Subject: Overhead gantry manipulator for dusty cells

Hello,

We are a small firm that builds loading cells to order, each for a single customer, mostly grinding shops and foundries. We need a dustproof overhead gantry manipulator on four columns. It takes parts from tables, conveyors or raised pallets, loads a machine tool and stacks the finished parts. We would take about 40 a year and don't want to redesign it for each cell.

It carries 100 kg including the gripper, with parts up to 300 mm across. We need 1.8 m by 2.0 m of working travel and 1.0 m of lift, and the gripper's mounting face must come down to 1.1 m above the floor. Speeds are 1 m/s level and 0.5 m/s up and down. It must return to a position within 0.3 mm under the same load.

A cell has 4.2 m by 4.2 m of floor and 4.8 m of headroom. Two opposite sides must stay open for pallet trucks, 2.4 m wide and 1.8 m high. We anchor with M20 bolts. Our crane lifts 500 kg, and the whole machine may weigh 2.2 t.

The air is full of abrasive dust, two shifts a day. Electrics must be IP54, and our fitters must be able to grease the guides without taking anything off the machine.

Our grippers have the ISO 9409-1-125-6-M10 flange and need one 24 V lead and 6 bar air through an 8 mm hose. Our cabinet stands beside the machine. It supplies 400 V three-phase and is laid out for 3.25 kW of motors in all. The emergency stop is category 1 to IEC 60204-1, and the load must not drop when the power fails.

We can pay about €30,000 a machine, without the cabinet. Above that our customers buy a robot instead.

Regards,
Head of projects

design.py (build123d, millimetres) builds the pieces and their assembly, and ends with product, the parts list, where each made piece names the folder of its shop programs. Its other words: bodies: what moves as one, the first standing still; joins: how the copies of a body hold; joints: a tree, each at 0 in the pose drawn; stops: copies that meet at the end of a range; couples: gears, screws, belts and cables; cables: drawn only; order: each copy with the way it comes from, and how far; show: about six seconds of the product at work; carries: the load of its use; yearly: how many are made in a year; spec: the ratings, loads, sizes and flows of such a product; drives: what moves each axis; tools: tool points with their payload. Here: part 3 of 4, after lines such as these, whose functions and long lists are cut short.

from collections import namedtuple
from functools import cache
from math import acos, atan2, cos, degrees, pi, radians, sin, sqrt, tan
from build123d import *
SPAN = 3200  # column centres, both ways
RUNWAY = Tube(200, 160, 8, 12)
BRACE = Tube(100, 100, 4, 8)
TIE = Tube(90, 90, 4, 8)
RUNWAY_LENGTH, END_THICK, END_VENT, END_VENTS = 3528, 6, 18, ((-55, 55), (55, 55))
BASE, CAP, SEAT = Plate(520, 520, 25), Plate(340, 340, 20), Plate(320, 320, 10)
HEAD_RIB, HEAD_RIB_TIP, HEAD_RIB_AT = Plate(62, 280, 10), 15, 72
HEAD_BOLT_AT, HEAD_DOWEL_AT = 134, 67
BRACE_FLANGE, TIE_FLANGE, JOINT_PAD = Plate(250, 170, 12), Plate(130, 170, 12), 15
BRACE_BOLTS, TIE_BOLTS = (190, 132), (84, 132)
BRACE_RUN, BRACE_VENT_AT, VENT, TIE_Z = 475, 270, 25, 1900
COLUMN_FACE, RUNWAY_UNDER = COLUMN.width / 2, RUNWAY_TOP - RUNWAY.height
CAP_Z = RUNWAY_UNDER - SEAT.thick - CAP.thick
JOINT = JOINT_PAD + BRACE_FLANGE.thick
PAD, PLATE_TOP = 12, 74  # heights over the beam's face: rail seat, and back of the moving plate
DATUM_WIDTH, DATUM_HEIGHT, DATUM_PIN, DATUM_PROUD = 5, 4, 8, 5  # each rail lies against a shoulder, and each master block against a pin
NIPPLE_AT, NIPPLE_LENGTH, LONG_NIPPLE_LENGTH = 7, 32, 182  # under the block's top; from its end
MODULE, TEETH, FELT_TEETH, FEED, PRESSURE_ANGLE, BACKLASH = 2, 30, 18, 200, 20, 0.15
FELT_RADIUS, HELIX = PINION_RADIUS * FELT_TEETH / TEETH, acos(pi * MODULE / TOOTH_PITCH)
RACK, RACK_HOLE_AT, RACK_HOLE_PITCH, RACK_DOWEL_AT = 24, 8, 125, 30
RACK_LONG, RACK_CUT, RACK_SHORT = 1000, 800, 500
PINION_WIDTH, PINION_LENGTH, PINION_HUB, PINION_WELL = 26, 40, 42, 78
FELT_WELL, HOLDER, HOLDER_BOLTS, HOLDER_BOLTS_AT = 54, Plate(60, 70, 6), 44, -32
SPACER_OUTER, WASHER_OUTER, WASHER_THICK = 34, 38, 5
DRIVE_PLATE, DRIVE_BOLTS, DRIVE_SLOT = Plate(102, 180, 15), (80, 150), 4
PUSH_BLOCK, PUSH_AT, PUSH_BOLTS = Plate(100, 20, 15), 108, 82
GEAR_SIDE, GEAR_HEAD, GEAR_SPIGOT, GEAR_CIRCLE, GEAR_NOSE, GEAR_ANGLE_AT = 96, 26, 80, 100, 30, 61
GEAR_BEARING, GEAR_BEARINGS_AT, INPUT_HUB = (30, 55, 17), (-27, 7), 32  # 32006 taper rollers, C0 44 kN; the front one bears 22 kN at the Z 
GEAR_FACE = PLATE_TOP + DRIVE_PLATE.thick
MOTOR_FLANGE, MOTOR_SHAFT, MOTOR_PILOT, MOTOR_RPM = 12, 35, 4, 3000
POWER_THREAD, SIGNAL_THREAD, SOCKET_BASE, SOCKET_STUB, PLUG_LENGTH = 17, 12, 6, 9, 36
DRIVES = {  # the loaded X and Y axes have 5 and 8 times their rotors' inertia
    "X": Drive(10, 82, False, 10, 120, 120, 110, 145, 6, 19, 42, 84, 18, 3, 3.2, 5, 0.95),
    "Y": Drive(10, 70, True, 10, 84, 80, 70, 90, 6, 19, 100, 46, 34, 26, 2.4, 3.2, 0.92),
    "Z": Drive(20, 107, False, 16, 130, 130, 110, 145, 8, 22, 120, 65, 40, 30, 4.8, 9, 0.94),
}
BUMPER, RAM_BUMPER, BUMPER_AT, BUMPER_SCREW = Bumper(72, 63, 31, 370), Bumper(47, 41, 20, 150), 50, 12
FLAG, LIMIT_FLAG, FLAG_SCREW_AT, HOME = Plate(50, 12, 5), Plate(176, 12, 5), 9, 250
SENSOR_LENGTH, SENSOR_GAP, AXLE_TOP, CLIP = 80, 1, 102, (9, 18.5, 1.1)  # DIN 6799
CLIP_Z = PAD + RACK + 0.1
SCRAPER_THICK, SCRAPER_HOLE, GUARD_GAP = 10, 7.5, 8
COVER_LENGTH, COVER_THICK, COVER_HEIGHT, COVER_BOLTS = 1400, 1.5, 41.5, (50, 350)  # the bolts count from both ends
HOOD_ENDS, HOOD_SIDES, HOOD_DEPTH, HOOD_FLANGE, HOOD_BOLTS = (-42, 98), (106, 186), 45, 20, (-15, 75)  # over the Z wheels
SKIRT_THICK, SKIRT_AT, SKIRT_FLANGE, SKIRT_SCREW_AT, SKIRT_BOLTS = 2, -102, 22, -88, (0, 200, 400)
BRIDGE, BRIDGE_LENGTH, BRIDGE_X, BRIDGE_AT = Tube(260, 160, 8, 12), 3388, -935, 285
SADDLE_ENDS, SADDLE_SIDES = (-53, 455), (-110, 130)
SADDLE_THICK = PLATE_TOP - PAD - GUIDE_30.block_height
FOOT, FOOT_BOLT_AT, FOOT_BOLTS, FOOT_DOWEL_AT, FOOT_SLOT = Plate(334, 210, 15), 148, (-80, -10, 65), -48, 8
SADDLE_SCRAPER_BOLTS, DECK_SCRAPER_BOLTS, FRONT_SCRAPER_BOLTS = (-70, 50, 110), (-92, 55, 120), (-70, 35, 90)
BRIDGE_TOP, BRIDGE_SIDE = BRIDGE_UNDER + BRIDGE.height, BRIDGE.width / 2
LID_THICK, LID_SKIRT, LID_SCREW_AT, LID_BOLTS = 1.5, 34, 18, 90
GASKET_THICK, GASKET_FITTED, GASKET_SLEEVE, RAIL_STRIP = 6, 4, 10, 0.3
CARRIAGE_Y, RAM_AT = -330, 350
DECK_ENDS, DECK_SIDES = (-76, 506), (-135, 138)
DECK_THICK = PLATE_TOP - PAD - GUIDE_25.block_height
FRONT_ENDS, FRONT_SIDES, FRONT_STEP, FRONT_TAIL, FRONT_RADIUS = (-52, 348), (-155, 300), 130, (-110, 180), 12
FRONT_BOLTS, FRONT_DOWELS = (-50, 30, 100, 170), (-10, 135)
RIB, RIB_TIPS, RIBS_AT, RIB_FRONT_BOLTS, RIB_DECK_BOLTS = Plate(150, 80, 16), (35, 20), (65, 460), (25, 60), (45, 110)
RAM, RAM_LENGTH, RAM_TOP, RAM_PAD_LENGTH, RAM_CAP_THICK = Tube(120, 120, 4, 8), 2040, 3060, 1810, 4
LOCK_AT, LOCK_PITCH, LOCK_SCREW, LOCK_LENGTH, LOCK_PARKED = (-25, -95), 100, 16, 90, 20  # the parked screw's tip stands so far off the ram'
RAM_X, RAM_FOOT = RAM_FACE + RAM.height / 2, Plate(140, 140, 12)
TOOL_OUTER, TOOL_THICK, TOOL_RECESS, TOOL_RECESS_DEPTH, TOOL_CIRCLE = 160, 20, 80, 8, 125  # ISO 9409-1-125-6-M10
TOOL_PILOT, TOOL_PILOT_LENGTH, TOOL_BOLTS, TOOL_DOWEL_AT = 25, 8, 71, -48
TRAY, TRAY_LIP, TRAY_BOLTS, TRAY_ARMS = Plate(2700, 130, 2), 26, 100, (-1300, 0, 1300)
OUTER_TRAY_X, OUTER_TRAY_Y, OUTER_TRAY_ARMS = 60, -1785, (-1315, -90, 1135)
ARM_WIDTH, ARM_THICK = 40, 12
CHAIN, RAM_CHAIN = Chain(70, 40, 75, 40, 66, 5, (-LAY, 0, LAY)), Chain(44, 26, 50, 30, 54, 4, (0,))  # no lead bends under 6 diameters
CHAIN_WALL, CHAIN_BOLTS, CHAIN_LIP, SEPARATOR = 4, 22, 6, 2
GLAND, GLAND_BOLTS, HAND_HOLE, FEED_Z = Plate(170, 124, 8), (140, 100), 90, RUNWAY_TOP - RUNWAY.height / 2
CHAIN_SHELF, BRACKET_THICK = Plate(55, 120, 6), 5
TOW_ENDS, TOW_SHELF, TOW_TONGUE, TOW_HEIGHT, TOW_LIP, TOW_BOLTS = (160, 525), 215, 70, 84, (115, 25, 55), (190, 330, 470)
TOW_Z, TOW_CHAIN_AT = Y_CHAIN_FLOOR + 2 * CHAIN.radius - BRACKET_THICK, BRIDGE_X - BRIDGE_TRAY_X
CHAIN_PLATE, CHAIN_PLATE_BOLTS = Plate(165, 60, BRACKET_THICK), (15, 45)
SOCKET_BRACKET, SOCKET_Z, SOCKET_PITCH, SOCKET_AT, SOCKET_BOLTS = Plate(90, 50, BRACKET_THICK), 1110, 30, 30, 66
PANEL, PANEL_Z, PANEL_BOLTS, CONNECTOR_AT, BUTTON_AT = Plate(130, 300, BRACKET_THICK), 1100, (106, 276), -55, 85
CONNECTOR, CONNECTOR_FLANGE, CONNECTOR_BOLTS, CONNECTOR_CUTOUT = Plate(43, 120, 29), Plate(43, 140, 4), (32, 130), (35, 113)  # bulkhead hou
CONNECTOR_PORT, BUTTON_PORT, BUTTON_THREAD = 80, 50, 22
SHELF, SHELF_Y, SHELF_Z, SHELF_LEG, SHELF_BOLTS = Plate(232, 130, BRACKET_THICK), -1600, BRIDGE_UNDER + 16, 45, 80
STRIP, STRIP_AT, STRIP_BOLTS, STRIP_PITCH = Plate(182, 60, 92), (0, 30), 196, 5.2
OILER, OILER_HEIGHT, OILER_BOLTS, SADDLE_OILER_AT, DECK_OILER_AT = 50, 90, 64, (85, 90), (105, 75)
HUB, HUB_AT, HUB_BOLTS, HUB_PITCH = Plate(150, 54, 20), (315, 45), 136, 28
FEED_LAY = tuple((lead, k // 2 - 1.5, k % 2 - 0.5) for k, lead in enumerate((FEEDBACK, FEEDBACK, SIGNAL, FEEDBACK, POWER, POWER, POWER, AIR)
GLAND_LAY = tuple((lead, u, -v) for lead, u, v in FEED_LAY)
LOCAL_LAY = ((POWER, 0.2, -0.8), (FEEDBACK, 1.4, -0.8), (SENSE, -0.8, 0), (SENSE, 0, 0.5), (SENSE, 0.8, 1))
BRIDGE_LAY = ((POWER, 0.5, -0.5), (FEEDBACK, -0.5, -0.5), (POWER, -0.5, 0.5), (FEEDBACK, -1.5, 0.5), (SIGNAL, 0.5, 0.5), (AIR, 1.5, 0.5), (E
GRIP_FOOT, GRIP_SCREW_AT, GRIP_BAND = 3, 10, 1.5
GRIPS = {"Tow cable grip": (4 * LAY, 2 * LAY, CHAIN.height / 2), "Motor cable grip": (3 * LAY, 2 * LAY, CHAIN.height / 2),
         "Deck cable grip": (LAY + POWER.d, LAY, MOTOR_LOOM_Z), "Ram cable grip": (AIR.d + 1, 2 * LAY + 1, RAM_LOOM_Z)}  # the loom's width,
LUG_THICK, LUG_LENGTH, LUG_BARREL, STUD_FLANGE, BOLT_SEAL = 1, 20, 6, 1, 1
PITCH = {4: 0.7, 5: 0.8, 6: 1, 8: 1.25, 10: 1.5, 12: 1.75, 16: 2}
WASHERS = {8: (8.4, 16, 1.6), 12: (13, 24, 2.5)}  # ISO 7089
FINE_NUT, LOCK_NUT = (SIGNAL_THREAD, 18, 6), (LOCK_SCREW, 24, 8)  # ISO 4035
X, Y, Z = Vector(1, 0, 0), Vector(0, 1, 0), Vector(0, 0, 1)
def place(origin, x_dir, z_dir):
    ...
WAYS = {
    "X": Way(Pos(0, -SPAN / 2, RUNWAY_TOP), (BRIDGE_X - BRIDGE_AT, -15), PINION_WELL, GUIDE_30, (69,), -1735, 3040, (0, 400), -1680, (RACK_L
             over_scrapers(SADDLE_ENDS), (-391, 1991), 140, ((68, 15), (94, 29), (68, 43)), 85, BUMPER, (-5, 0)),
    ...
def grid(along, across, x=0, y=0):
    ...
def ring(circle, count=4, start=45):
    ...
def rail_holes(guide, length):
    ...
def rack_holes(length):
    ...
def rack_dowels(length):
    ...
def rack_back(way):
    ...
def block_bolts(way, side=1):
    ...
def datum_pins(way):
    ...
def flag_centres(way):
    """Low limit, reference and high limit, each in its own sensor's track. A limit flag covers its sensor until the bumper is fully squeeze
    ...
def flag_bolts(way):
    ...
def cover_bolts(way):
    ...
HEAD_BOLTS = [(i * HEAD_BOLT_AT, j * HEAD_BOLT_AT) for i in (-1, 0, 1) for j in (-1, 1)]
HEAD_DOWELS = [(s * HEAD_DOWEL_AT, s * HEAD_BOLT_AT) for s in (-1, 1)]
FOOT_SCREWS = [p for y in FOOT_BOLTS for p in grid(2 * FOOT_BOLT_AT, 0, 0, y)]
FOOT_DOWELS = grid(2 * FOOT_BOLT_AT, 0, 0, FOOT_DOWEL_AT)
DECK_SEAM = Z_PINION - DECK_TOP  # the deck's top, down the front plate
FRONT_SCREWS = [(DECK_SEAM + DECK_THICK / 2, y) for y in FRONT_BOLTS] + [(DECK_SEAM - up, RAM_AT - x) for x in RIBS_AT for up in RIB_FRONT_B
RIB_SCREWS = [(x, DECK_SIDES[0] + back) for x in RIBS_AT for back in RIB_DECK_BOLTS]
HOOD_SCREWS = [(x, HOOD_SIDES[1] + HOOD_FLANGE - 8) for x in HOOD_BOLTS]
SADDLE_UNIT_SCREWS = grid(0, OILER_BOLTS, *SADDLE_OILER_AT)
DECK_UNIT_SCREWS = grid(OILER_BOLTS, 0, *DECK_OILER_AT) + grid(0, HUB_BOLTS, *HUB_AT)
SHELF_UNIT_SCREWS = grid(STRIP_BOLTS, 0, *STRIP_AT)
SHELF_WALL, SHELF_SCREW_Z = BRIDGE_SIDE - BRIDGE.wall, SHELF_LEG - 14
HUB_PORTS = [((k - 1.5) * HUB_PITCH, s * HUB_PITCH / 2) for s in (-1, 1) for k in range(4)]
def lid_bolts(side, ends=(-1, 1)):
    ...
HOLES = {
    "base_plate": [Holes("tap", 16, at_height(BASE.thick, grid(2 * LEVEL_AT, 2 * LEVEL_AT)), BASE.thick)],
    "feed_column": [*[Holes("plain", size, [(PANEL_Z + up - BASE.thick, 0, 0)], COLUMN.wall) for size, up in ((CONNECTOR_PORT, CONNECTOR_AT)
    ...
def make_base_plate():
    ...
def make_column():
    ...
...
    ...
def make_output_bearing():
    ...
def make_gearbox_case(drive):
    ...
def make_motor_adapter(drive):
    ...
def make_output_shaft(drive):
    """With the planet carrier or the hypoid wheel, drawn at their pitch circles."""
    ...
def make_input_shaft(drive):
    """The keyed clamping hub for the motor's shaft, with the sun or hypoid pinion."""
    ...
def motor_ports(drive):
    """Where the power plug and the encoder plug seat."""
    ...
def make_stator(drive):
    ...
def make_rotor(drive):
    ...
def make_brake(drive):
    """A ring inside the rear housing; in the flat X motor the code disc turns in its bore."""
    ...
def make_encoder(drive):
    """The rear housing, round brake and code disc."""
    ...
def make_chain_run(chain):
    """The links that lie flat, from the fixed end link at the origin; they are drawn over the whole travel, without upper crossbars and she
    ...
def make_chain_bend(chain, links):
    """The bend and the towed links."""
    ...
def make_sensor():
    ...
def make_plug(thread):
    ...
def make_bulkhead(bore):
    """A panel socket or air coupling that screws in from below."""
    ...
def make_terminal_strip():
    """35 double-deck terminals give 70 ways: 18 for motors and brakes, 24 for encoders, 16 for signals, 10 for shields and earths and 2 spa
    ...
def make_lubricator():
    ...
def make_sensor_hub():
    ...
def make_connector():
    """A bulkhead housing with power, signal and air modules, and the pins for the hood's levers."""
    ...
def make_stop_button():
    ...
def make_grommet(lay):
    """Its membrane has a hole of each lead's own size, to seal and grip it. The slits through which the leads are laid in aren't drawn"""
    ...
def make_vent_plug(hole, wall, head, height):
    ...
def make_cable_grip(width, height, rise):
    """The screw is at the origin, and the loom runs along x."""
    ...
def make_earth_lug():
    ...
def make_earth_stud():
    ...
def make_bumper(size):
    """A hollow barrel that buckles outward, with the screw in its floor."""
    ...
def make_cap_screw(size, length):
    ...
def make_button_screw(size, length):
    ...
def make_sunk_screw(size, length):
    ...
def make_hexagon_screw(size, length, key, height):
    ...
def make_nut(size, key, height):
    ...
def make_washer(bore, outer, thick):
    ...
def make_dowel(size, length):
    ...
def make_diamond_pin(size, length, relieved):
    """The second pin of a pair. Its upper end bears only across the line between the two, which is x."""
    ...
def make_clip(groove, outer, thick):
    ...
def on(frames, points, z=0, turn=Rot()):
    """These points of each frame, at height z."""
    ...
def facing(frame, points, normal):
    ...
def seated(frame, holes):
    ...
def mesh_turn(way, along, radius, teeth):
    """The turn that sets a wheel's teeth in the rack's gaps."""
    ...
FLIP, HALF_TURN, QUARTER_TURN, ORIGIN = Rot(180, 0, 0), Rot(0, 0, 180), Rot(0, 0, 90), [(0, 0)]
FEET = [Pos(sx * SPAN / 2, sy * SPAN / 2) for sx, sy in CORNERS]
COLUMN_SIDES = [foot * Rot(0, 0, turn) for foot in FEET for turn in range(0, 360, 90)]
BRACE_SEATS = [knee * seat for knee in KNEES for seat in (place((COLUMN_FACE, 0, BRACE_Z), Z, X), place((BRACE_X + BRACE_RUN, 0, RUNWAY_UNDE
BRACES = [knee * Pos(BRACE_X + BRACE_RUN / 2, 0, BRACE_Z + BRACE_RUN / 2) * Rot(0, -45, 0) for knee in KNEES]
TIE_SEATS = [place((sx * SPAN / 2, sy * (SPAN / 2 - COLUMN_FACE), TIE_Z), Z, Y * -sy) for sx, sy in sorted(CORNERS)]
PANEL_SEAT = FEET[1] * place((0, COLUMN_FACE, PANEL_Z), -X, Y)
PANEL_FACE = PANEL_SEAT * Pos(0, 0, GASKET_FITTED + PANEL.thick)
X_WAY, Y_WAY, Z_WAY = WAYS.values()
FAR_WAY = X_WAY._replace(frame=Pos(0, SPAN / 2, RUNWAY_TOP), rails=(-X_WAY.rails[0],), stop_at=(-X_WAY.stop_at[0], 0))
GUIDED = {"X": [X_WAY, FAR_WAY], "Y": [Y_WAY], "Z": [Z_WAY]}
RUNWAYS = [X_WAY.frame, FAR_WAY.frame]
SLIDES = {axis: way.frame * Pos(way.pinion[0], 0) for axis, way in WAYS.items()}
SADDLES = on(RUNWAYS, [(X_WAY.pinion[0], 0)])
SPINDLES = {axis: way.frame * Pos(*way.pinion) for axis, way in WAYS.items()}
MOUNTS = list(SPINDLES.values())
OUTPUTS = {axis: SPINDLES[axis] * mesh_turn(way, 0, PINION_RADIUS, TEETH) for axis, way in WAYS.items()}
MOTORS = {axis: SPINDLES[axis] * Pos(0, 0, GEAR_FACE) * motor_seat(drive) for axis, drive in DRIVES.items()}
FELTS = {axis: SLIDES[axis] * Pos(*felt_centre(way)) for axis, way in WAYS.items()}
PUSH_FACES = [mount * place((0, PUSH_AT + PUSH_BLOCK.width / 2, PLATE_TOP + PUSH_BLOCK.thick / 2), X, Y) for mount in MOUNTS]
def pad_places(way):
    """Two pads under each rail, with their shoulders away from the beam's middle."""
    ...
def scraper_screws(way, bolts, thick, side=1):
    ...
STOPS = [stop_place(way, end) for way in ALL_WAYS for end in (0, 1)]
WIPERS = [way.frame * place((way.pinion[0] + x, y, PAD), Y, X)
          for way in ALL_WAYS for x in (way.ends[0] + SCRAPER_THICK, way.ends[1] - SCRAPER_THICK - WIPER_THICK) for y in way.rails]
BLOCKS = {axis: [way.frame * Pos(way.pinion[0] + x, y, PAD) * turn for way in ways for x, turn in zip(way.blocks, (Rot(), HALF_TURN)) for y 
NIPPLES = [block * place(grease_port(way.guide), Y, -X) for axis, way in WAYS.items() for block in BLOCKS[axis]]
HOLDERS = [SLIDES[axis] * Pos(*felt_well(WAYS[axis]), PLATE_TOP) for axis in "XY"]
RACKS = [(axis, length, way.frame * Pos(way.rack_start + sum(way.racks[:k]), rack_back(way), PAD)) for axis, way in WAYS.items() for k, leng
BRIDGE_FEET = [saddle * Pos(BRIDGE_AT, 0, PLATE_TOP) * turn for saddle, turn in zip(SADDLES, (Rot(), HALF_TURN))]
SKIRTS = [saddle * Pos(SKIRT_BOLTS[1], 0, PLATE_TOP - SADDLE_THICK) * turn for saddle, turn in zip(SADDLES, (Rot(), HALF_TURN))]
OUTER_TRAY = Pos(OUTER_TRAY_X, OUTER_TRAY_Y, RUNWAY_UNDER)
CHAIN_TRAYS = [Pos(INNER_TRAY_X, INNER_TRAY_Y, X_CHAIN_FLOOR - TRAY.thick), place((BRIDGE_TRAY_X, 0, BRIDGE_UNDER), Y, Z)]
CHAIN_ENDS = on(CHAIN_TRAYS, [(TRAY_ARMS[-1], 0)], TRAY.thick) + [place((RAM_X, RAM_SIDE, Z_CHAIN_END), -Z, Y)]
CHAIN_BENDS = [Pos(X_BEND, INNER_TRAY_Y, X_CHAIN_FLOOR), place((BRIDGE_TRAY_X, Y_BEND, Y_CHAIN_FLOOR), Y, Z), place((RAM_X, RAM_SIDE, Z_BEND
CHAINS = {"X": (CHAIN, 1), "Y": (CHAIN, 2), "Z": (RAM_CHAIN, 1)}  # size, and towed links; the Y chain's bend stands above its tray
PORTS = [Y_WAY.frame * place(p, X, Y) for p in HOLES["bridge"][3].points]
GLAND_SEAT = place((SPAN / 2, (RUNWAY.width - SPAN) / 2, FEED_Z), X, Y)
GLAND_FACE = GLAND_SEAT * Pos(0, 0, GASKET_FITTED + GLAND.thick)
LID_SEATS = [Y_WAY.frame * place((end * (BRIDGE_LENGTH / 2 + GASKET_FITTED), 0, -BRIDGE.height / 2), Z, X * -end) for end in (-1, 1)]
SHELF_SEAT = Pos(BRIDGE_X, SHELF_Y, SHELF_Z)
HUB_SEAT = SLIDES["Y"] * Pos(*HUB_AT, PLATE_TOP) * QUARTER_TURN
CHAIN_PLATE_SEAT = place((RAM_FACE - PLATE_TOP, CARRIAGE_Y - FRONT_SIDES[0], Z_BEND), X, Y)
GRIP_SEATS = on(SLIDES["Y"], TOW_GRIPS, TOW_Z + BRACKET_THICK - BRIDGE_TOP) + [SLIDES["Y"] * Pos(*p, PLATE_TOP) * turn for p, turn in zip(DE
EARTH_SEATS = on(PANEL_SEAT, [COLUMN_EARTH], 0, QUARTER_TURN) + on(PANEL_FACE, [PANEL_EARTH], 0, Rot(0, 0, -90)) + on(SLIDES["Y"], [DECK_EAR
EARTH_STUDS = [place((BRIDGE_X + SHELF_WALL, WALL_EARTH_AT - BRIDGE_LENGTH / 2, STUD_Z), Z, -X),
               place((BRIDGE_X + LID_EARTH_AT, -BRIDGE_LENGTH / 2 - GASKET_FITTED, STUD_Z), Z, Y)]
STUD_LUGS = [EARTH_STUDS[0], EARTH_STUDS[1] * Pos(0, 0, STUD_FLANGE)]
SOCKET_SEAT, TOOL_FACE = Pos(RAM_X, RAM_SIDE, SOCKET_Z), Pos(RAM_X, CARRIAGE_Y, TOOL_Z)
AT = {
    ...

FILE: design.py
    "Head rib": [side * place((COLUMN_FACE, s * HEAD_RIB_AT - HEAD_RIB.thick / 2, CAP_Z), X, Y) for side in COLUMN_SIDES for s in (-1, 1)],
    "Cap plate": on(FEET, ORIGIN, CAP_Z),
    "Head dowel": on(FEET, HEAD_DOWELS[:1], CAP_Z),
    "Head diamond pin": on(FEET, HEAD_DOWELS[1:], CAP_Z, Rot(0, 0, degrees(atan2(HEAD_BOLT_AT, HEAD_DOWEL_AT)))),
    "Head bolt": on(FEET, HEAD_BOLTS, RUNWAY_UNDER),
    "Brace pad": BRACE_SEATS,
    "Brace flange": on(BRACE_SEATS, ORIGIN, JOINT_PAD),
    "Brace bolt": on(BRACE_SEATS, grid(*BRACE_BOLTS), JOINT),
    "Knee brace": BRACES,
    "Vent plug": [at for brace in BRACES for at in facing(brace, HOLES["knee_brace"][0].points, -Y)],
    "Tie pad": TIE_SEATS[::2] + TIE_SEATS[1::2],
    "Tie flange": on(TIE_SEATS, ORIGIN, JOINT_PAD),
    "Tie bolt": on(TIE_SEATS, grid(*TIE_BOLTS), JOINT),
    "Cross tie": [place((s * SPAN / 2, 0, TIE_Z + TIE.height / 2), Y, Z) for s in (-1, 1)],
    "Drive runway": RUNWAYS[:1],
    "Idler runway": RUNWAYS[1:],
    "Seat plate": on(FEET, ORIGIN, RUNWAY_UNDER - SEAT.thick),
    "Runway end plate": [runway * place((s * RUNWAY_LENGTH / 2, 0, -RUNWAY.height / 2), Y * s, X * s) for runway in RUNWAYS for s in (-1, 1)],
    "X rail pad": pad_places(X_WAY) + pad_places(FAR_WAY),
    "Rack pad": [at * Pos(0, RACK_HOLE_AT, -PAD) for axis, length, at in RACKS if axis != "Z" and length == RACK_LONG],
    "Cut rack pad": [at * Pos(0, RACK_HOLE_AT, -PAD) for _, length, at in RACKS if length == RACK_CUT],
    "Runway arm": on(OUTER_TRAY, [(x, 0) for x in OUTER_TRAY_ARMS], -ARM_THICK, QUARTER_TURN),
    "Inner arm": on(CHAIN_TRAYS[0], [(x, 0) for x in TRAY_ARMS], -ARM_THICK, QUARTER_TURN),
    "Bridge arm": on(CHAIN_TRAYS[1], [(x, 0) for x in TRAY_ARMS], -ARM_THICK, QUARTER_TURN),
    "Cable tray": [OUTER_TRAY],
    "Chain tray": CHAIN_TRAYS,
    "Tray screw": on(OUTER_TRAY, tray_bolts(OUTER_TRAY_ARMS), TRAY.thick) + on(CHAIN_TRAYS, tray_bolts(TRAY_ARMS), TRAY.thick),
    "Rack cover": [way.frame * Pos(way.rack_start + k * COVER_LENGTH, rack_back(way)) for way in (X_WAY, Y_WAY) for k in (0, 1)],
    "Cover screw": [at for way in (X_WAY, Y_WAY) for at in on(way.frame, cover_bolts(way), COVER_THICK)],
    **{f"{kind} stop": [at for piece, at in STOPS if piece == f"{kind.lower()}_stop"] for kind in ("End", "Rail", "Ram")},
    "Stop screw": [at for piece, stop in STOPS if piece == "end_stop" for at in seated(stop, HOLES[piece][1])],
    "Rail stop screw": [at for piece, stop in STOPS if piece == "rail_stop" for at in seated(stop, HOLES[piece][1])],
    "Ram stop screw": [at for piece, stop in STOPS if piece == "ram_stop" for at in seated(stop, HOLES[piece][1])],
    "Bumper": [at for piece, stop in STOPS[:6] for at in seated(stop, HOLES[piece][0])],
    "Ram bumper": [at for piece, stop in STOPS[6:] for at in seated(stop, HOLES[piece][0])],
    "Flag": [way.frame * Pos(*flag_centres(way)[1]) for way in WAYS.values()],
    "Limit flag": [at for way in WAYS.values() for at in on(way.frame, flag_centres(way)[::2])],
    "Flag screw": [at for way in WAYS.values() for at in on(way.frame, flag_bolts(way), FLAG.thick)],
    "Long rack": [at for _, length, at in RACKS if length == RACK_LONG],
    "Cut rack": [at for _, length, at in RACKS if length == RACK_CUT],
    "Short rack": [at for _, length, at in RACKS if length == RACK_SHORT],
    "Feed grommet": PORTS[:1],
    "Carriage grommet": PORTS[1:2],
    "Motor grommet": PORTS[2:],
    "Gland grommet": [GLAND_FACE],
    "Gland gasket": [GLAND_SEAT],
    "Gland spacer": on(GLAND_SEAT, grid(*GLAND_BOLTS)),
    "Gland plate": on(GLAND_SEAT, ORIGIN, GASKET_FITTED),
    "Gland screw": on(GLAND_FACE, grid(*GLAND_BOLTS)),
    "Panel gasket": [PANEL_SEAT],
    "Panel spacer": on(PANEL_SEAT, grid(*PANEL_BOLTS)),
    "Connector panel": on(PANEL_SEAT, ORIGIN, GASKET_FITTED),
    "Panel screw": on(PANEL_FACE, grid(*PANEL_BOLTS)),
    "Connector": on(PANEL_FACE, [(0, CONNECTOR_AT)]),
    "Connector screw": on(PANEL_FACE, grid(*CONNECTOR_BOLTS, 0, CONNECTOR_AT), CONNECTOR_FLANGE.thick),
    "Stop button": on(PANEL_FACE, [(0, BUTTON_AT)]),
    "Button nut": on(PANEL_FACE, [(0, BUTTON_AT)], -PANEL.thick, FLIP),

    "Drive saddle": on(SADDLES[0], ORIGIN, PLATE_TOP - SADDLE_THICK),
    "Idler saddle": on(SADDLES[1], ORIGIN, PLATE_TOP - SADDLE_THICK),
    "Skirt": SKIRTS,
    "Skirt screw": on(SKIRTS, [(x - SKIRT_BOLTS[1], SKIRT_SCREW_AT) for x in SKIRT_BOLTS], -SKIRT_THICK, FLIP),
    "Saddle scraper": [saddle * place((x + (s - side) * SCRAPER_THICK / 2, 0, 0), Y * side, X * side) for saddle, side in zip(SADDLES, (1, -1)) for s, x in zip((-1, 1), SADDLE_ENDS)],
    "Saddle scraper screw": [at for way, side in zip(GUIDED["X"], (1, -1)) for at in scraper_screws(way, SADDLE_SCRAPER_BOLTS, SADDLE_THICK, side)],
    "Saddle wiper": WIPERS[:4],
    "Carriage wiper": WIPERS[4:],
    "Grease nipple": NIPPLES[:4] + NIPPLES[6:],
    "Long grease nipple": NIPPLES[4:6],
    "Datum pin": [at for axis, way in WAYS.items() for at in on(SLIDES[axis], datum_pins(way), PAD + way.guide.block_height - DATUM_PROUD)],
    "Bridge": [Y_WAY.frame],
    "Bridge foot": BRIDGE_FEET[:1],
    "Idler foot": BRIDGE_FEET[1:],
    "Foot washer": on(BRIDGE_FEET, FOOT_SCREWS, FOOT.thick),
    "Foot bolt": on(BRIDGE_FEET, FOOT_SCREWS, FOOT.thick + WASHERS[12][2]),
    "Foot dowel": on(BRIDGE_FEET[0], FOOT_DOWELS[:1], -18),
    "Foot diamond pin": on(BRIDGE_FEET[0], FOOT_DOWELS[1:], -18),
    "Y rail pad": pad_places(Y_WAY),
    "Chain shelf": on(CHAIN_BENDS[0], ORIGIN, 2 * CHAIN.radius - CHAIN_SHELF.thick),
    "Lid gasket": on(LID_SEATS, ORIGIN, 0, QUARTER_TURN),
    "Terminal lid": on(LID_SEATS, ORIGIN, -LID_THICK),
    "Lid screw": [at * Pos(0, 0, LID_THICK) for end in (-1, 1) for side in (-1, 1) for at in facing(Y_WAY.frame, lid_bolts(side, [end]), Y * side)],
    "Terminal shelf": [SHELF_SEAT],
    "Shelf screw": facing(SHELF_SEAT, [(BRIDGE_SIDE, y, SHELF_SCREW_Z) for _, y in grid(0, SHELF_BOLTS)], X),
    "Terminal strip": on(SHELF_SEAT, [STRIP_AT], SHELF.thick),
    "Strip screw": on(SHELF_SEAT, SHELF_UNIT_SCREWS, SHELF.thick + 6),
    "Lubricator": on(SLIDES["X"], [SADDLE_OILER_AT], PLATE_TOP, QUARTER_TURN) + on(SLIDES["Y"], [DECK_OILER_AT], PLATE_TOP),
    "Unit screw": on(SLIDES["X"], SADDLE_UNIT_SCREWS, PLATE_TOP + 6) + on(SLIDES["Y"], DECK_UNIT_SCREWS, PLATE_TOP + 6),

    "Drive plate": on(MOUNTS, ORIGIN, PLATE_TOP),
    "Drive washer": on(MOUNTS, grid(*DRIVE_BOLTS), GEAR_FACE),
    "Drive screw": on(MOUNTS, grid(*DRIVE_BOLTS), GEAR_FACE + WASHERS[8][2]),
    "Gearbox screw": on(MOUNTS, ring(GEAR_CIRCLE), PLATE_TOP + 7, FLIP),
    "Push block": on(MOUNTS, [(0, PUSH_AT)], PLATE_TOP),
    "Push block screw": on(MOUNTS, grid(PUSH_BOLTS, 0, 0, PUSH_AT), PLATE_TOP + PUSH_BLOCK.thick),
    "Push screw": on(PUSH_FACES, ORIGIN, 35 + (DRIVE_PLATE.width - PUSH_BLOCK.width) / 2 - PUSH_AT),
    "Push nut": PUSH_FACES,
    "Pinion": on(list(OUTPUTS.values()), ORIGIN, PAD),
    "Key": on(list(OUTPUTS.values()), ORIGIN, GEAR_FACE),
    "Pinion spacer": on(MOUNTS, ORIGIN, PAD + PINION_LENGTH),
    "Pinion washer": on(MOUNTS, ORIGIN, PAD, FLIP),
    "Pinion screw": on(MOUNTS, ORIGIN, PAD - WASHER_THICK, FLIP),
    "Felt axle": list(FELTS.values()),
    "Felt pinion": [FELTS[axis] * Pos(0, 0, PAD) * mesh_turn(way, way.felt, FELT_RADIUS, FELT_TEETH) for axis, way in WAYS.items()],
    "Felt clip": on(list(FELTS.values()), ORIGIN, CLIP_Z),
    "Felt holder": HOLDERS,
    "Holder screw": on(HOLDERS, grid(HOLDER_BOLTS, 0, 0, HOLDER_BOLTS_AT), HOLDER.thick),
    "Axle nut": [FELTS[axis] * Pos(0, 0, PLATE_TOP + z) for axis, z in zip("XXYYZ", (-FINE_NUT[2], HOLDER.thick) * 2 + (0,))],
    "Sensor": [at for axis, way in WAYS.items() for at in on(SLIDES[axis], way.sensors, FLAG.thick + SENSOR_GAP)],
    "Lock nut": [at for axis, way in WAYS.items() for at in on(SLIDES[axis], way.sensors, PLATE_TOP)],
    "Power plug": [MOTORS[axis] * motor_ports(drive)[0] for axis, drive in DRIVES.items()],
    "Encoder plug": [MOTORS[axis] * motor_ports(drive)[1] for axis, drive in DRIVES.items()],

    "Deck": on(SLIDES["Y"], ORIGIN, PLATE_TOP - DECK_THICK),
    "Deck scraper": [SLIDES["Y"] * place((x, 0, 0), Y, X) for x in (Y_WAY.ends[0], DECK_ENDS[1])],
    "Deck scraper screw": scraper_screws(Y_WAY, DECK_SCRAPER_BOLTS, DECK_THICK),
    "Carriage rib": [SLIDES["Y"] * place((x - RIB.thick / 2, DECK_SIDES[0], PLATE_TOP), Y, X) for x in RIBS_AT],
    "Rib screw": on(SLIDES["Y"], RIB_SCREWS, PLATE_TOP - DECK_THICK + 9, FLIP),
    "Front plate": on(SLIDES["Z"], ORIGIN, PLATE_TOP - DECK_THICK),
    "Front screw": on(SLIDES["Z"], FRONT_SCREWS, PLATE_TOP - DECK_THICK + 9, FLIP),
    "Front dowel": on(SLIDES["Z"], [(DECK_SEAM + DECK_THICK / 2, FRONT_DOWELS[0])], PLATE_TOP - 15),
    "Front diamond pin": on(SLIDES["Z"], [(DECK_SEAM + DECK_THICK / 2, FRONT_DOWELS[1])], PLATE_TOP + 15, QUARTER_TURN * FLIP),
    "Front scraper": [SLIDES["Z"] * place((x, 0, 0), Y, X) for x in (Z_WAY.ends[0], FRONT_ENDS[1])],
    "Front scraper screw": scraper_screws(Z_WAY, FRONT_SCRAPER_BOLTS, DECK_THICK),
    "Pinion hood": on(SLIDES["Z"], ORIGIN, PLATE_TOP - DECK_THICK - HOOD_DEPTH),
    "Hood screw": on(SLIDES["Z"], HOOD_SCREWS, PLATE_TOP - DECK_THICK - COVER_THICK, FLIP),
    "Ram lock screw": on(SLIDES["Z"], [LOCK_AT], LOCK_PARKED + LOCK_LENGTH),
    "Ram lock nut": on(SLIDES["Z"], [LOCK_AT], PLATE_TOP),
    "Tow arm": on(SLIDES["Y"], ORIGIN, TOW_Z - BRIDGE_TOP),
    "Tow screw": facing(SLIDES["Y"], [(x, DECK_SIDES[1] + BRACKET_THICK, PLATE_TOP - DECK_THICK / 2) for x in TOW_BOLTS], Y),
    "Chain plate": [CHAIN_PLATE_SEAT],
    "Chain plate screw": on(CHAIN_PLATE_SEAT, [(DECK_THICK / 2, y) for y in CHAIN_PLATE_BOLTS], CHAIN_PLATE.thick),
    **{name: [seat] for name, seat in zip(GRIPS, GRIP_SEATS)},
    "Grip screw": on(GRIP_SEATS, ORIGIN, GRIP_FOOT),
    "Bolt seal": on(EARTH_STUDS[0], ORIGIN, -BRIDGE.wall, FLIP),
    "Earth bolt": on(EARTH_STUDS[0], ORIGIN, -BRIDGE.wall - BOLT_SEAL, FLIP),
    "Earth stud": EARTH_STUDS[1:],
    "Earth lug": EARTH_SEATS + STUD_LUGS,
    "Earth screw": on(EARTH_SEATS, ORIGIN, LUG_THICK),
    "Earth nut": on(STUD_LUGS, ORIGIN, LUG_THICK),
    "Sensor hub": [HUB_SEAT],
    "Sensor plug": on(HUB_SEAT, HUB_PORTS, HUB.thick),

    "Ram": [Z_WAY.frame],
    "Z rail pad": on(Z_WAY.frame, [(0, Z_WAY.rails[0])]),
    "Z rack pad": on(Z_WAY.frame, [(0, Z_WAY.rails[1])]),
    "Ram rack cover": on(Z_WAY.frame, [(Z_WAY.rack_start, rack_back(Z_WAY))], PAD),
    "Ram cover screw": on(Z_WAY.frame, cover_bolts(Z_WAY), PAD + COVER_THICK),
    "Ram cap": [Pos(RAM_X, CARRIAGE_Y, RAM_TOP)],
    "Ram foot": on(TOOL_FACE, ORIGIN, TOOL_THICK),
    "Tool plate": [TOOL_FACE],
    "Tool screw": on(TOOL_FACE, grid(TOOL_BOLTS, TOOL_BOLTS), 9, FLIP),
    "Tool dowel": on(TOOL_FACE, [(TOOL_DOWEL_AT, 0)], TOOL_THICK - 9),
    "Socket bracket": [SOCKET_SEAT],
    "Socket screw": facing(SOCKET_SEAT, [(x, SOCKET_BRACKET.thick, SOCKET_AT) for x, _ in grid(SOCKET_BOLTS, 0)], Y),
    "Tool socket": on(SOCKET_SEAT, [(-SOCKET_PITCH / 2, SOCKET_AT)]),
    "Air coupling": on(SOCKET_SEAT, [(SOCKET_PITCH / 2, SOCKET_AT)]),
    "Socket nut": on(SOCKET_SEAT, grid(SOCKET_PITCH, 0, 0, SOCKET_AT), SOCKET_BRACKET.thick),
}

for (axis, ways), chain_end, chain_bend in zip(GUIDED.items(), CHAIN_ENDS, CHAIN_BENDS):
    guide, gearbox, (chain, links) = WAYS[axis].guide, SPINDLES[axis] * Pos(0, 0, GEAR_FACE), CHAINS[axis]
    rails = [way.frame * Pos(way.rail_start, y, PAD) for way in ways for y in way.rails]
    AT |= {f"{axis} {name}": places for name, places in {
        "rail": rails,
        "rail strip": rails,
        "rail screw": on(rails, [(x, 0) for x in rail_holes(guide, WAYS[axis].rail_length)], guide.height - guide.bore_depth),
        "block": BLOCKS[axis],
        "block screw": [at for way in ways for at in on(way.frame * Pos(way.pinion[0], 0), block_bolts(way), PLATE_TOP - guide.block_screw - 1)],
        "rack screw": [at * Pos(x, RACK_HOLE_AT, RACK - 7) for name, length, at in RACKS if name == axis for x in rack_holes(length)],
        "rack dowel": [at * Pos(x, RACK_HOLE_AT, -10) for name, length, at in RACKS if name == axis for x in rack_dowels(length)],
        "gearbox head": [gearbox],
        "gearbox case": [gearbox],
        "output bearing": [gearbox * Pos(0, 0, z) for z in GEAR_BEARINGS_AT],
        "output shaft": on(OUTPUTS[axis], ORIGIN, GEAR_FACE),
        **{name: [MOTORS[axis]] for name in ("motor adapter", "input shaft", "stator", "rotor", "brake", "encoder")},
        "motor screw": on(MOTORS[axis], ring(DRIVES[axis].circle), MOTOR_FLANGE),
        "chain run": [chain_end],
        "chain bend": [chain_bend],
        "fixed link screw": on(chain_end, grid(0, CHAIN_BOLTS), CHAIN_WALL),
        "towed link screw": on(chain_bend, grid(0, CHAIN_BOLTS, (links - 0.5) * chain.pitch), 2 * chain.radius + CHAIN_WALL),
    }.items()}
AT["Runway plug"] = on(AT["Runway end plate"], END_VENTS, END_THICK)


if __name__ == "__main__":
    assembly = Compound(children=[
        *[at * make_base_plate() for at in AT["Base plate"]],  # Base plate
        AT["Feed column"][0] * make_feed_column(),  # Feed column-1
        *[at * make_column() for at in AT["Column"]],  # Column
        *[at * make_foot_gusset() for at in AT["Foot gusset"]],  # Foot gusset
        *[at * make_head_rib() for at in AT["Head rib"]],  # Head rib
        *[at * make_cap_plate() for at in AT["Cap plate"]],  # Cap plate
        *[at * make_dowel(12, 30) for at in AT["Head dowel"]],  # Head dowel
        *[at * make_diamond_pin(12, 30, SEAT.thick) for at in AT["Head diamond pin"]],  # Head diamond pin
        *[at * make_cap_screw(16, 30) for at in AT["Head bolt"]],  # Head bolt
        *[at * make_brace_pad() for at in AT["Brace pad"]],  # Brace pad
        *[at * make_brace_flange() for at in AT["Brace flange"]],  # Brace flange
        *[at * make_cap_screw(12, 25) for at in AT["Brace bolt"]],  # Brace bolt
        *[at * make_knee_brace() for at in AT["Knee brace"]],  # Knee brace
        *[at * make_vent_plug(VENT, BRACE.wall, 36, 4) for at in AT["Vent plug"]],  # Vent plug
        *[at * make_vent_plug(END_VENT, END_THICK, 22, 2) for at in AT["Runway plug"]],  # Runway plug
        *[at * make_tie_pad() for at in AT["Tie pad"]],  # Tie pad
        *[at * make_tie_flange() for at in AT["Tie flange"]],  # Tie flange
        *[at * make_cap_screw(12, 25) for at in AT["Tie bolt"]],  # Tie bolt
        *[at * make_cross_tie() for at in AT["Cross tie"]],  # Cross tie
        AT["Drive runway"][0] * make_drive_runway(),  # Drive runway-1
        AT["Idler runway"][0] * make_idler_runway(),  # Idler runway-1
        *[at * make_seat_plate() for at in AT["Seat plate"]],  # Seat plate
        *[at * make_runway_end_plate() for at in AT["Runway end plate"]],  # Runway end plate
        *[at * make_x_rail_pad() for at in AT["X rail pad"]],  # X rail pad
        *[at * make_rack_pad() for at in AT["Rack pad"]],  # Rack pad
        *[at * make_cut_rack_pad() for at in AT["Cut rack pad"]],  # Cut rack pad
        *[at * make_runway_arm() for at in AT["Runway arm"]],  # Runway arm
        *[at * make_inner_arm() for at in AT["Inner arm"]],  # Inner arm
        *[at * make_bridge_arm() for at in AT["Bridge arm"]],  # Bridge arm
        AT["Cable tray"][0] * make_cable_tray(),  # Cable tray-1
        *[at * make_chain_tray() for at in AT["Chain tray"]],  # Chain tray
        *[at * make_button_screw(5, 10) for at in AT["Tray screw"]],  # Tray screw
        *[at * make_rack_cover() for at in AT["Rack cover"]],  # Rack cover
        *[at * make_button_screw(5, 10) for at in AT["Cover screw"]],  # Cover screw
        *[at * make_end_stop() for at in AT["End stop"]],  # End stop
        *[at * make_rail_stop() for at in AT["Rail stop"]],  # Rail stop
        *[at * make_ram_stop() for at in AT["Ram stop"]],  # Ram stop
        *[at * make_cap_screw(10, 70) for at in AT["Ram stop screw"]],  # Ram stop screw
        *[at * make_cap_screw(10, 70) for at in AT["Rail stop screw"]],  # Rail stop screw
        *[at * make_cap_screw(10, 20) for at in AT["Stop screw"]],  # Stop screw
        *[at * make_bumper(BUMPER) for at in AT["Bumper"]],  # Bumper
        *[at * make_bumper(RAM_BUMPER) for at in AT["Ram bumper"]],  # Ram bumper
        *[at * make_flag() for at in AT["Flag"]],  # Flag
        *[at * make_limit_flag() for at in AT["Limit flag"]],  # Limit flag
        *[at * make_sunk_screw(4, 12) for at in AT["Flag screw"]],  # Flag screw
        *[at * make_rack(RACK_LONG) for at in AT["Long rack"]],  # Long rack
        *[at * make_rack(RACK_CUT) for at in AT["Cut rack"]],  # Cut rack
        AT["Short rack"][0] * make_rack(RACK_SHORT),  # Short rack-1
        AT["Feed grommet"][0] * make_grommet(FEED_LAY),  # Feed grommet-1
        AT["Carriage grommet"][0] * make_grommet(BRIDGE_LAY),  # Carriage grommet-1
        AT["Motor grommet"][0] * make_grommet(LOCAL_LAY),  # Motor grommet-1
        AT["Gland grommet"][0] * make_grommet(GLAND_LAY),  # Gland grommet-1
        AT["Gland gasket"][0] * make_gland_gasket(),  # Gland gasket-1
        *[at * make_washer(6.4, GASKET_SLEEVE, GASKET_FITTED) for at in AT["Gland spacer"]],  # Gland spacer
        AT["Gland plate"][0] * make_gland_plate(),  # Gland plate-1
        *[at * make_button_screw(6, 20) for at in AT["Gland screw"]],  # Gland screw
        AT["Panel gasket"][0] * make_panel_gasket(),  # Panel gasket-1
        *[at * make_washer(6.4, GASKET_SLEEVE, GASKET_FITTED) for at in AT["Panel spacer"]],  # Panel spacer
        AT["Connector panel"][0] * make_connector_panel(),  # Connector panel-1
        *[at * make_button_screw(6, 20) for at in AT["Panel screw"]],  # Panel screw
        AT["Connector"][0] * make_connector(),  # Connector-1
        *[at * make_cap_screw(4, 10) for at in AT["Connector screw"]],  # Connector screw
        AT["Stop button"][0] * make_stop_button(),  # Stop button-1
        AT["Button nut"][0] * make_nut(BUTTON_THREAD, 27, 6),  # Button nut-1
        AT["Drive saddle"][0] * make_drive_saddle(),  # Drive saddle-1
        AT["Idler saddle"][0] * make_idler_saddle(),  # Idler saddle-1
        *[at * make_skirt() for at in AT["Skirt"]],  # Skirt
        *[at * make_button_screw(5, 10) for at in AT["Skirt screw"]],  # Skirt screw
        *[at * make_saddle_scraper() for at in AT["Saddle scraper"]],  # Saddle scraper
        *[at * make_button_screw(6, 20) for at in AT["Saddle scraper screw"]],  # Saddle scraper screw
        *[at * make_saddle_wiper() for at in AT["Saddle wiper"]],  # Saddle wiper
        *[at * make_carriage_wiper() for at in AT["Carriage wiper"]],  # Carriage wiper
        *[at * make_nipple(NIPPLE_LENGTH) for at in AT["Grease nipple"]],  # Grease nipple
        *[at * make_nipple(LONG_NIPPLE_LENGTH) for at in AT["Long grease nipple"]],  # Long grease nipple
        *[at * make_dowel(DATUM_PIN, 20) for at in AT["Datum pin"]],  # Datum pin
        AT["Bridge"][0] * make_bridge(),  # Bridge-1
        AT["Bridge foot"][0] * make_bridge_foot(),  # Bridge foot-1
        AT["Idler foot"][0] * make_idler_foot(),  # Idler foot-1
        *[at * make_washer(*WASHERS[12]) for at in AT["Foot washer"]],  # Foot washer
        *[at * make_cap_screw(12, 30) for at in AT["Foot bolt"]],  # Foot bolt
        AT["Foot dowel"][0] * make_dowel(10, 30),  # Foot dowel-1
        AT["Foot diamond pin"][0] * make_diamond_pin(10, 30, 12),  # Foot diamond pin-1
        *[at * make_y_rail_pad() for at in AT["Y rail pad"]],  # Y rail pad
        AT["Chain shelf"][0] * make_chain_shelf(),  # Chain shelf-1
        *[at * make_lid_gasket() for at in AT["Lid gasket"]],  # Lid gasket
        *[at * make_terminal_lid() for at in AT["Terminal lid"]],  # Terminal lid
        *[at * make_button_screw(5, 10) for at in AT["Lid screw"]],  # Lid screw
        AT["Terminal shelf"][0] * make_terminal_shelf(),  # Terminal shelf-1
        *[at * make_button_screw(5, 16) for at in AT["Shelf screw"]],  # Shelf screw
        AT["Terminal strip"][0] * make_terminal_strip(),  # Terminal strip-1
        *[at * make_cap_screw(5, 12) for at in AT["Strip screw"]],  # Strip screw
        *[at * make_lubricator() for at in AT["Lubricator"]],  # Lubricator
        *[at * make_cap_screw(5, 16) for at in AT["Unit screw"]],  # Unit screw
        *[at * make_drive_plate() for at in AT["Drive plate"]],  # Drive plate
        *[at * make_washer(*WASHERS[8]) for at in AT["Drive washer"]],  # Drive washer
        *[at * make_cap_screw(8, 35) for at in AT["Drive screw"]],  # Drive screw
        *[at * make_cap_screw(6, 20) for at in AT["Gearbox screw"]],  # Gearbox screw
        *[at * make_push_block() for at in AT["Push block"]],  # Push block
        *[at * make_cap_screw(6, 30) for at in AT["Push block screw"]],  # Push block screw
        *[at * make_hexagon_screw(6, 35, 10, 4) for at in AT["Push screw"]],  # Push screw
        *[at * make_nut(6, 10, 3) for at in AT["Push nut"]],  # Push nut
        *[at * make_pinion() for at in AT["Pinion"]],  # Pinion
        *[at * make_key() for at in AT["Key"]],  # Key
        *[at * make_pinion_spacer() for at in AT["Pinion spacer"]],  # Pinion spacer
        *[at * make_pinion_washer() for at in AT["Pinion washer"]],  # Pinion washer
        *[at * make_sunk_screw(8, 20) for at in AT["Pinion screw"]],  # Pinion screw
        *[at * make_felt_axle() for at in AT["Felt axle"]],  # Felt axle
        *[at * make_felt_pinion() for at in AT["Felt pinion"]],  # Felt pinion
        *[at * make_clip(*CLIP) for at in AT["Felt clip"]],  # Felt clip
        *[at * make_felt_holder() for at in AT["Felt holder"]],  # Felt holder
        *[at * make_cap_screw(5, 16) for at in AT["Holder screw"]],  # Holder screw
        *[at * make_nut(*FINE_NUT) for at in AT["Axle nut"]],  # Axle nut
        *[at * make_sensor() for at in AT["Sensor"]],  # Sensor
        *[at * make_nut(*FINE_NUT) for at in AT["Lock nut"]],  # Lock nut
        *[at * make_plug(POWER_THREAD) for at in AT["Power plug"]],  # Power plug
        *[at * make_plug(SIGNAL_THREAD) for at in AT["Encoder plug"]],  # Encoder plug
        AT["Deck"][0] * make_deck(),  # Deck-1
        *[at * make_deck_scraper() for at in AT["Deck scraper"]],  # Deck scraper
        *[at * make_button_screw(6, 20) for at in AT["Deck scraper screw"]],  # Deck scraper screw
        *[at * make_carriage_rib() for at in AT["Carriage rib"]],  # Carriage rib
        *[at * make_cap_screw(8, 30) for at in AT["Rib screw"]],  # Rib screw
        AT["Front plate"][0] * make_front_plate(),  # Front plate-1
        *[at * make_cap_screw(8, 30) for at in AT["Front screw"]],  # Front screw
        AT["Front dowel"][0] * make_dowel(6, 30),  # Front dowel-1
        AT["Front diamond pin"][0] * make_diamond_pin(6, 30, 15),  # Front diamond pin-1
        *[at * make_front_scraper() for at in AT["Front scraper"]],  # Front scraper
        *[at * make_button_screw(6, 20) for at in AT["Front scraper screw"]],  # Front scraper screw
        AT["Pinion hood"][0] * make_pinion_hood(),  # Pinion hood-1
        *[at * make_button_screw(5, 10) for at in AT["Hood screw"]],  # Hood screw
        AT["Ram lock screw"][0] * make_hexagon_screw(LOCK_SCREW, LOCK_LENGTH, 24, 10),  # Ram lock screw-1
        AT["Ram lock nut"][0] * make_nut(*LOCK_NUT),  # Ram lock nut-1
        AT["Tow arm"][0] * make_tow_arm(),  # Tow arm-1
        *[at * make_cap_screw(6, 16) for at in AT["Tow screw"]],  # Tow screw
        AT["Chain plate"][0] * make_chain_plate(),  # Chain plate-1
        *[at * make_cap_screw(6, 16) for at in AT["Chain plate screw"]],  # Chain plate screw
        AT["Tow cable grip"][0] * make_cable_grip(*GRIPS["Tow cable grip"]),  # Tow cable grip-1
        AT["Motor cable grip"][0] * make_cable_grip(*GRIPS["Motor cable grip"]),  # Motor cable grip-1
        AT["Deck cable grip"][0] * make_cable_grip(*GRIPS["Deck cable grip"]),  # Deck cable grip-1
        AT["Ram cable grip"][0] * make_cable_grip(*GRIPS["Ram cable grip"]),  # Ram cable grip-1
        *[at * make_button_screw(5, 10) for at in AT["Grip screw"]],  # Grip screw
        AT["Earth bolt"][0] * make_button_screw(5, 16),  # Earth bolt-1
        AT["Bolt seal"][0] * make_washer(5, 10, BOLT_SEAL),  # Bolt seal-1
        AT["Earth stud"][0] * make_earth_stud(),  # Earth stud-1
        *[at * make_earth_lug() for at in AT["Earth lug"]],  # Earth lug
        *[at * make_button_screw(5, 8) for at in AT["Earth screw"]],  # Earth screw
        *[at * make_nut(5, 8, 4.7) for at in AT["Earth nut"]],  # Earth nut
        AT["Sensor hub"][0] * make_sensor_hub(),  # Sensor hub-1
        *[at * make_plug(SIGNAL_THREAD) for at in AT["Sensor plug"]],  # Sensor plug
        AT["Ram"][0] * make_ram(),  # Ram-1
        AT["Z rail pad"][0] * make_z_rail_pad(),  # Z rail pad-1
        AT["Z rack pad"][0] * make_z_rack_pad(),  # Z rack pad-1
        AT["Ram rack cover"][0] * make_ram_rack_cover(),  # Ram rack cover-1
        *[at * make_button_screw(5, 10) for at in AT["Ram cover screw"]],  # Ram cover screw
        AT["Ram cap"][0] * make_ram_cap(),  # Ram cap-1
        AT["Ram foot"][0] * make_ram_foot(),  # Ram foot-1
        AT["Tool plate"][0] * make_tool_plate(),  # Tool plate-1
        *[at * make_cap_screw(8, 20) for at in AT["Tool screw"]],  # Tool screw
        AT["Tool dowel"][0] * make_dowel(6, 20),  # Tool dowel-1
        AT["Socket bracket"][0] * make_socket_bracket(),  # Socket bracket-1
        *[at * make_button_screw(4, 10) for at in AT["Socket screw"]],  # Socket screw
        AT["Tool socket"][0] * make_bulkhead(10),  # Tool socket-1
        AT["Air coupling"][0] * make_bulkhead(8),  # Air coupling-1
        *[at * make_nut(*FINE_NUT) for at in AT["Socket nut"]],  # Socket nut
        *[at * make_rail("X") for at in AT["X rail"]],  # X rail
        *[at * make_cap_screw(8, 25) for at in AT["X rail screw"]],  # X rail screw
        *[at * make_rail_strip("X") for at in AT["X rail strip"]],  # X rail strip
        *[at * make_block(X_WAY.guide) for at in AT["X block"]],  # X block
        *[at * make_cap_screw(10, 20) for at in AT["X block screw"]],  # X block screw
        *[at * make_cap_screw(6, 25) for at in AT["X rack screw"]],  # X rack screw
        *[at * make_dowel(6, 30) for at in AT["X rack dowel"]],  # X rack dowel
        AT["X gearbox head"][0] * make_gearbox_head(),  # X gearbox head-1
        AT["X gearbox case"][0] * make_gearbox_case(DRIVES["X"]),  # X gearbox case-1
        *[at * make_output_bearing() for at in AT["X output bearing"]],  # X output bearing
        AT["X output shaft"][0] * make_output_shaft(DRIVES["X"]),  # X output shaft-1
        AT["X motor adapter"][0] * make_motor_adapter(DRIVES["X"]),  # X motor adapter-1
        AT["X input shaft"][0] * make_input_shaft(DRIVES["X"]),  # X input shaft-1
        AT["X stator"][0] * make_stator(DRIVES["X"]),  # X stator-1
        AT["X rotor"][0] * make_rotor(DRIVES["X"]),  # X rotor-1
        AT["X brake"][0] * make_brake(DRIVES["X"]),  # X brake-1
        AT["X encoder"][0] * make_encoder(DRIVES["X"]),  # X encoder-1
        *[at * make_cap_screw(6, 20) for at in AT["X motor screw"]],  # X motor screw
        AT["X chain run"][0] * make_chain_run(CHAIN),  # X chain run-1
        AT["X chain bend"][0] * make_chain_bend(*CHAINS["X"]),  # X chain bend-1
        *[at * make_button_screw(5, 12) for at in AT["X fixed link screw"]],  # X fixed link screw
        *[at * make_button_screw(5, 10) for at in AT["X towed link screw"]],  # X towed link screw
        *[at * make_rail("Y") for at in AT["Y rail"]],  # Y rail
        *[at * make_cap_screw(6, 20) for at in AT["Y rail screw"]],  # Y rail screw
        *[at * make_rail_strip("Y") for at in AT["Y rail strip"]],  # Y rail strip
        *[at * make_block(Y_WAY.guide) for at in AT["Y block"]],  # Y block
        *[at * make_cap_screw(8, 30) for at in AT["Y block screw"]],  # Y block screw
        *[at * make_cap_screw(6, 25) for at in AT["Y rack screw"]],  # Y rack screw
        *[at * make_dowel(6, 30) for at in AT["Y rack dowel"]],  # Y rack dowel
        AT["Y gearbox head"][0] * make_gearbox_head(),  # Y gearbox head-1
        AT["Y gearbox case"][0] * make_gearbox_case(DRIVES["Y"]),  # Y gearbox case-1
        *[at * make_output_bearing() for at in AT["Y output bearing"]],  # Y output bearing
        AT["Y output shaft"][0] * make_output_shaft(DRIVES["Y"]),  # Y output shaft-1
        AT["Y motor adapter"][0] * make_motor_adapter(DRIVES["Y"]),  # Y motor adapter-1
        AT["Y input shaft"][0] * make_input_shaft(DRIVES["Y"]),  # Y input shaft-1
        AT["Y stator"][0] * make_stator(DRIVES["Y"]),  # Y stator-1
        AT["Y rotor"][0] * make_rotor(DRIVES["Y"]),  # Y rotor-1
        AT["Y brake"][0] * make_brake(DRIVES["Y"]),  # Y brake-1
        AT["Y encoder"][0] * make_encoder(DRIVES["Y"]),  # Y encoder-1
        *[at * make_cap_screw(6, 20) for at in AT["Y motor screw"]],  # Y motor screw
        AT["Y chain run"][0] * make_chain_run(CHAIN),  # Y chain run-1
        AT["Y chain bend"][0] * make_chain_bend(*CHAINS["Y"]),  # Y chain bend-1
        *[at * make_button_screw(5, 12) for at in AT["Y fixed link screw"]],  # Y fixed link screw
        *[at * make_button_screw(5, 10) for at in AT["Y towed link screw"]],  # Y towed link screw
        *[at * make_rail("Z") for at in AT["Z rail"]],  # Z rail
        *[at * make_cap_screw(6, 20) for at in AT["Z rail screw"]],  # Z rail screw
        *[at * make_rail_strip("Z") for at in AT["Z rail strip"]],  # Z rail strip
        *[at * make_block(Z_WAY.guide) for at in AT["Z block"]],  # Z block
        *[at * make_cap_screw(8, 30) for at in AT["Z block screw"]],  # Z block screw
        *[at * make_cap_screw(6, 25) for at in AT["Z rack screw"]],  # Z rack screw
        *[at * make_dowel(6, 30) for at in AT["Z rack dowel"]],  # Z rack dowel
        AT["Z gearbox head"][0] * make_gearbox_head(),  # Z gearbox head-1
        AT["Z gearbox case"][0] * make_gearbox_case(DRIVES["Z"]),  # Z gearbox case-1
        *[at * make_output_bearing() for at in AT["Z output bearing"]],  # Z output bearing
        AT["Z output shaft"][0] * make_output_shaft(DRIVES["Z"]),  # Z output shaft-1
        AT["Z motor adapter"][0] * make_motor_adapter(DRIVES["Z"]),  # Z motor adapter-1
        AT["Z input shaft"][0] * make_input_shaft(DRIVES["Z"]),  # Z input shaft-1
        AT["Z stator"][0] * make_stator(DRIVES["Z"]),  # Z stator-1
        AT["Z rotor"][0] * make_rotor(DRIVES["Z"]),  # Z rotor-1
        AT["Z brake"][0] * make_brake(DRIVES["Z"]),  # Z brake-1
        AT["Z encoder"][0] * make_encoder(DRIVES["Z"]),  # Z encoder-1
        *[at * make_cap_screw(8, 25) for at in AT["Z motor screw"]],  # Z motor screw
        AT["Z chain run"][0] * make_chain_run(RAM_CHAIN),  # Z chain run-1
        AT["Z chain bend"][0] * make_chain_bend(*CHAINS["Z"]),  # Z chain bend-1
        *[at * make_button_screw(4, 10) for at in AT["Z fixed link screw"]],  # Z fixed link screw
        *[at * make_button_screw(4, 10) for at in AT["Z towed link screw"]],  # Z towed link screw
    ])

# ==== The product


def every(*names):
    return [f"{name}-{k + 1}" for name in names for k in range(len(AT[name]))]


def share(name, k, shares):
    """The k-th of so many equal shares of a piece's copies."""
    copies = every(name)
    return copies[k * len(copies) // shares:(k + 1) * len(copies) // shares]


def made(material, finish, *names):
    return {name: {"folder": name.lower().replace(" ", "_"), "material": material, "finish": finish} for name in names}


def bought(name, finish, material, grams, *threads):
    return {"bought": name, "finish": finish, "material": material, "grams": grams} | ({"threads": list(threads)} if threads else {})


def thread(male, size, start, normal, length, pitch=None):
    return {"male": male, "d": size, "pitch": pitch or PITCH[size], "from": list(start), "to": list(Vector(start) + Vector(normal) * length)}


def port_thread(port, size):
    return thread(True, size, port.position, port.z_axis.direction, SOCKET_STUB, 1)


STEEL, SHEET, ALUMINIUM, BLUE = "structural steel S355", "steel DC01", "aluminium 6061-T6", "#0a3cb4 paint"
RACK_SET = "helical rack and pinion set, module 2, hardened and ground, with felt greasing pinion"

pieces = {
    **made(STEEL, BLUE, "Base plate", "Feed column", "Column", "Foot gusset", "Head rib", "Cap plate", "Brace pad", "Brace flange", "Knee brace", "Tie pad", "Tie flange",
           "Cross tie", "Drive runway", "Idler runway", "Seat plate", "Runway end plate", "X rail pad", "Rack pad", "Cut rack pad", "Runway arm", "Inner arm", "Bridge", "Bridge foot",
           "Idler foot", "Y rail pad", "Bridge arm", "Chain shelf", "Tow arm", "Ram", "Z rail pad", "Z rack pad", "Ram cap", "Ram foot", "Connector panel", "Gland plate"),
    **made(STEEL, "zinc steel", "Drive saddle", "Idler saddle", "Front plate", "Drive plate", "Push block", "Felt holder", "Flag", "Limit flag", "Terminal shelf", "Chain plate",
           "Socket bracket"),
    **made(STEEL, "white paint", "End stop", "Rail stop", "Ram stop"),
    **made(STEEL, "black paint", "Saddle scraper", "Deck scraper", "Front scraper"),
    **made(SHEET, "#d8dce0 paint", "Cable tray", "Chain tray"),
    **made(SHEET, "white paint", "Skirt"),
    **made(SHEET, "black paint", "Rack cover", "Ram rack cover", "Pinion hood"),
    **made(SHEET, BLUE, "Terminal lid"),
    **made(ALUMINIUM, "anodised aluminium", "Deck", "Carriage rib", "Tool plate"),
    **made("steel C45", "blackened steel", "Pinion spacer", "Pinion washer"),
    **made("foam", "black foam", "Panel gasket", "Gland gasket", "Lid gasket"),
    **made("rubber NBR", "black rubber", "Saddle wiper", "Carriage wiper"),
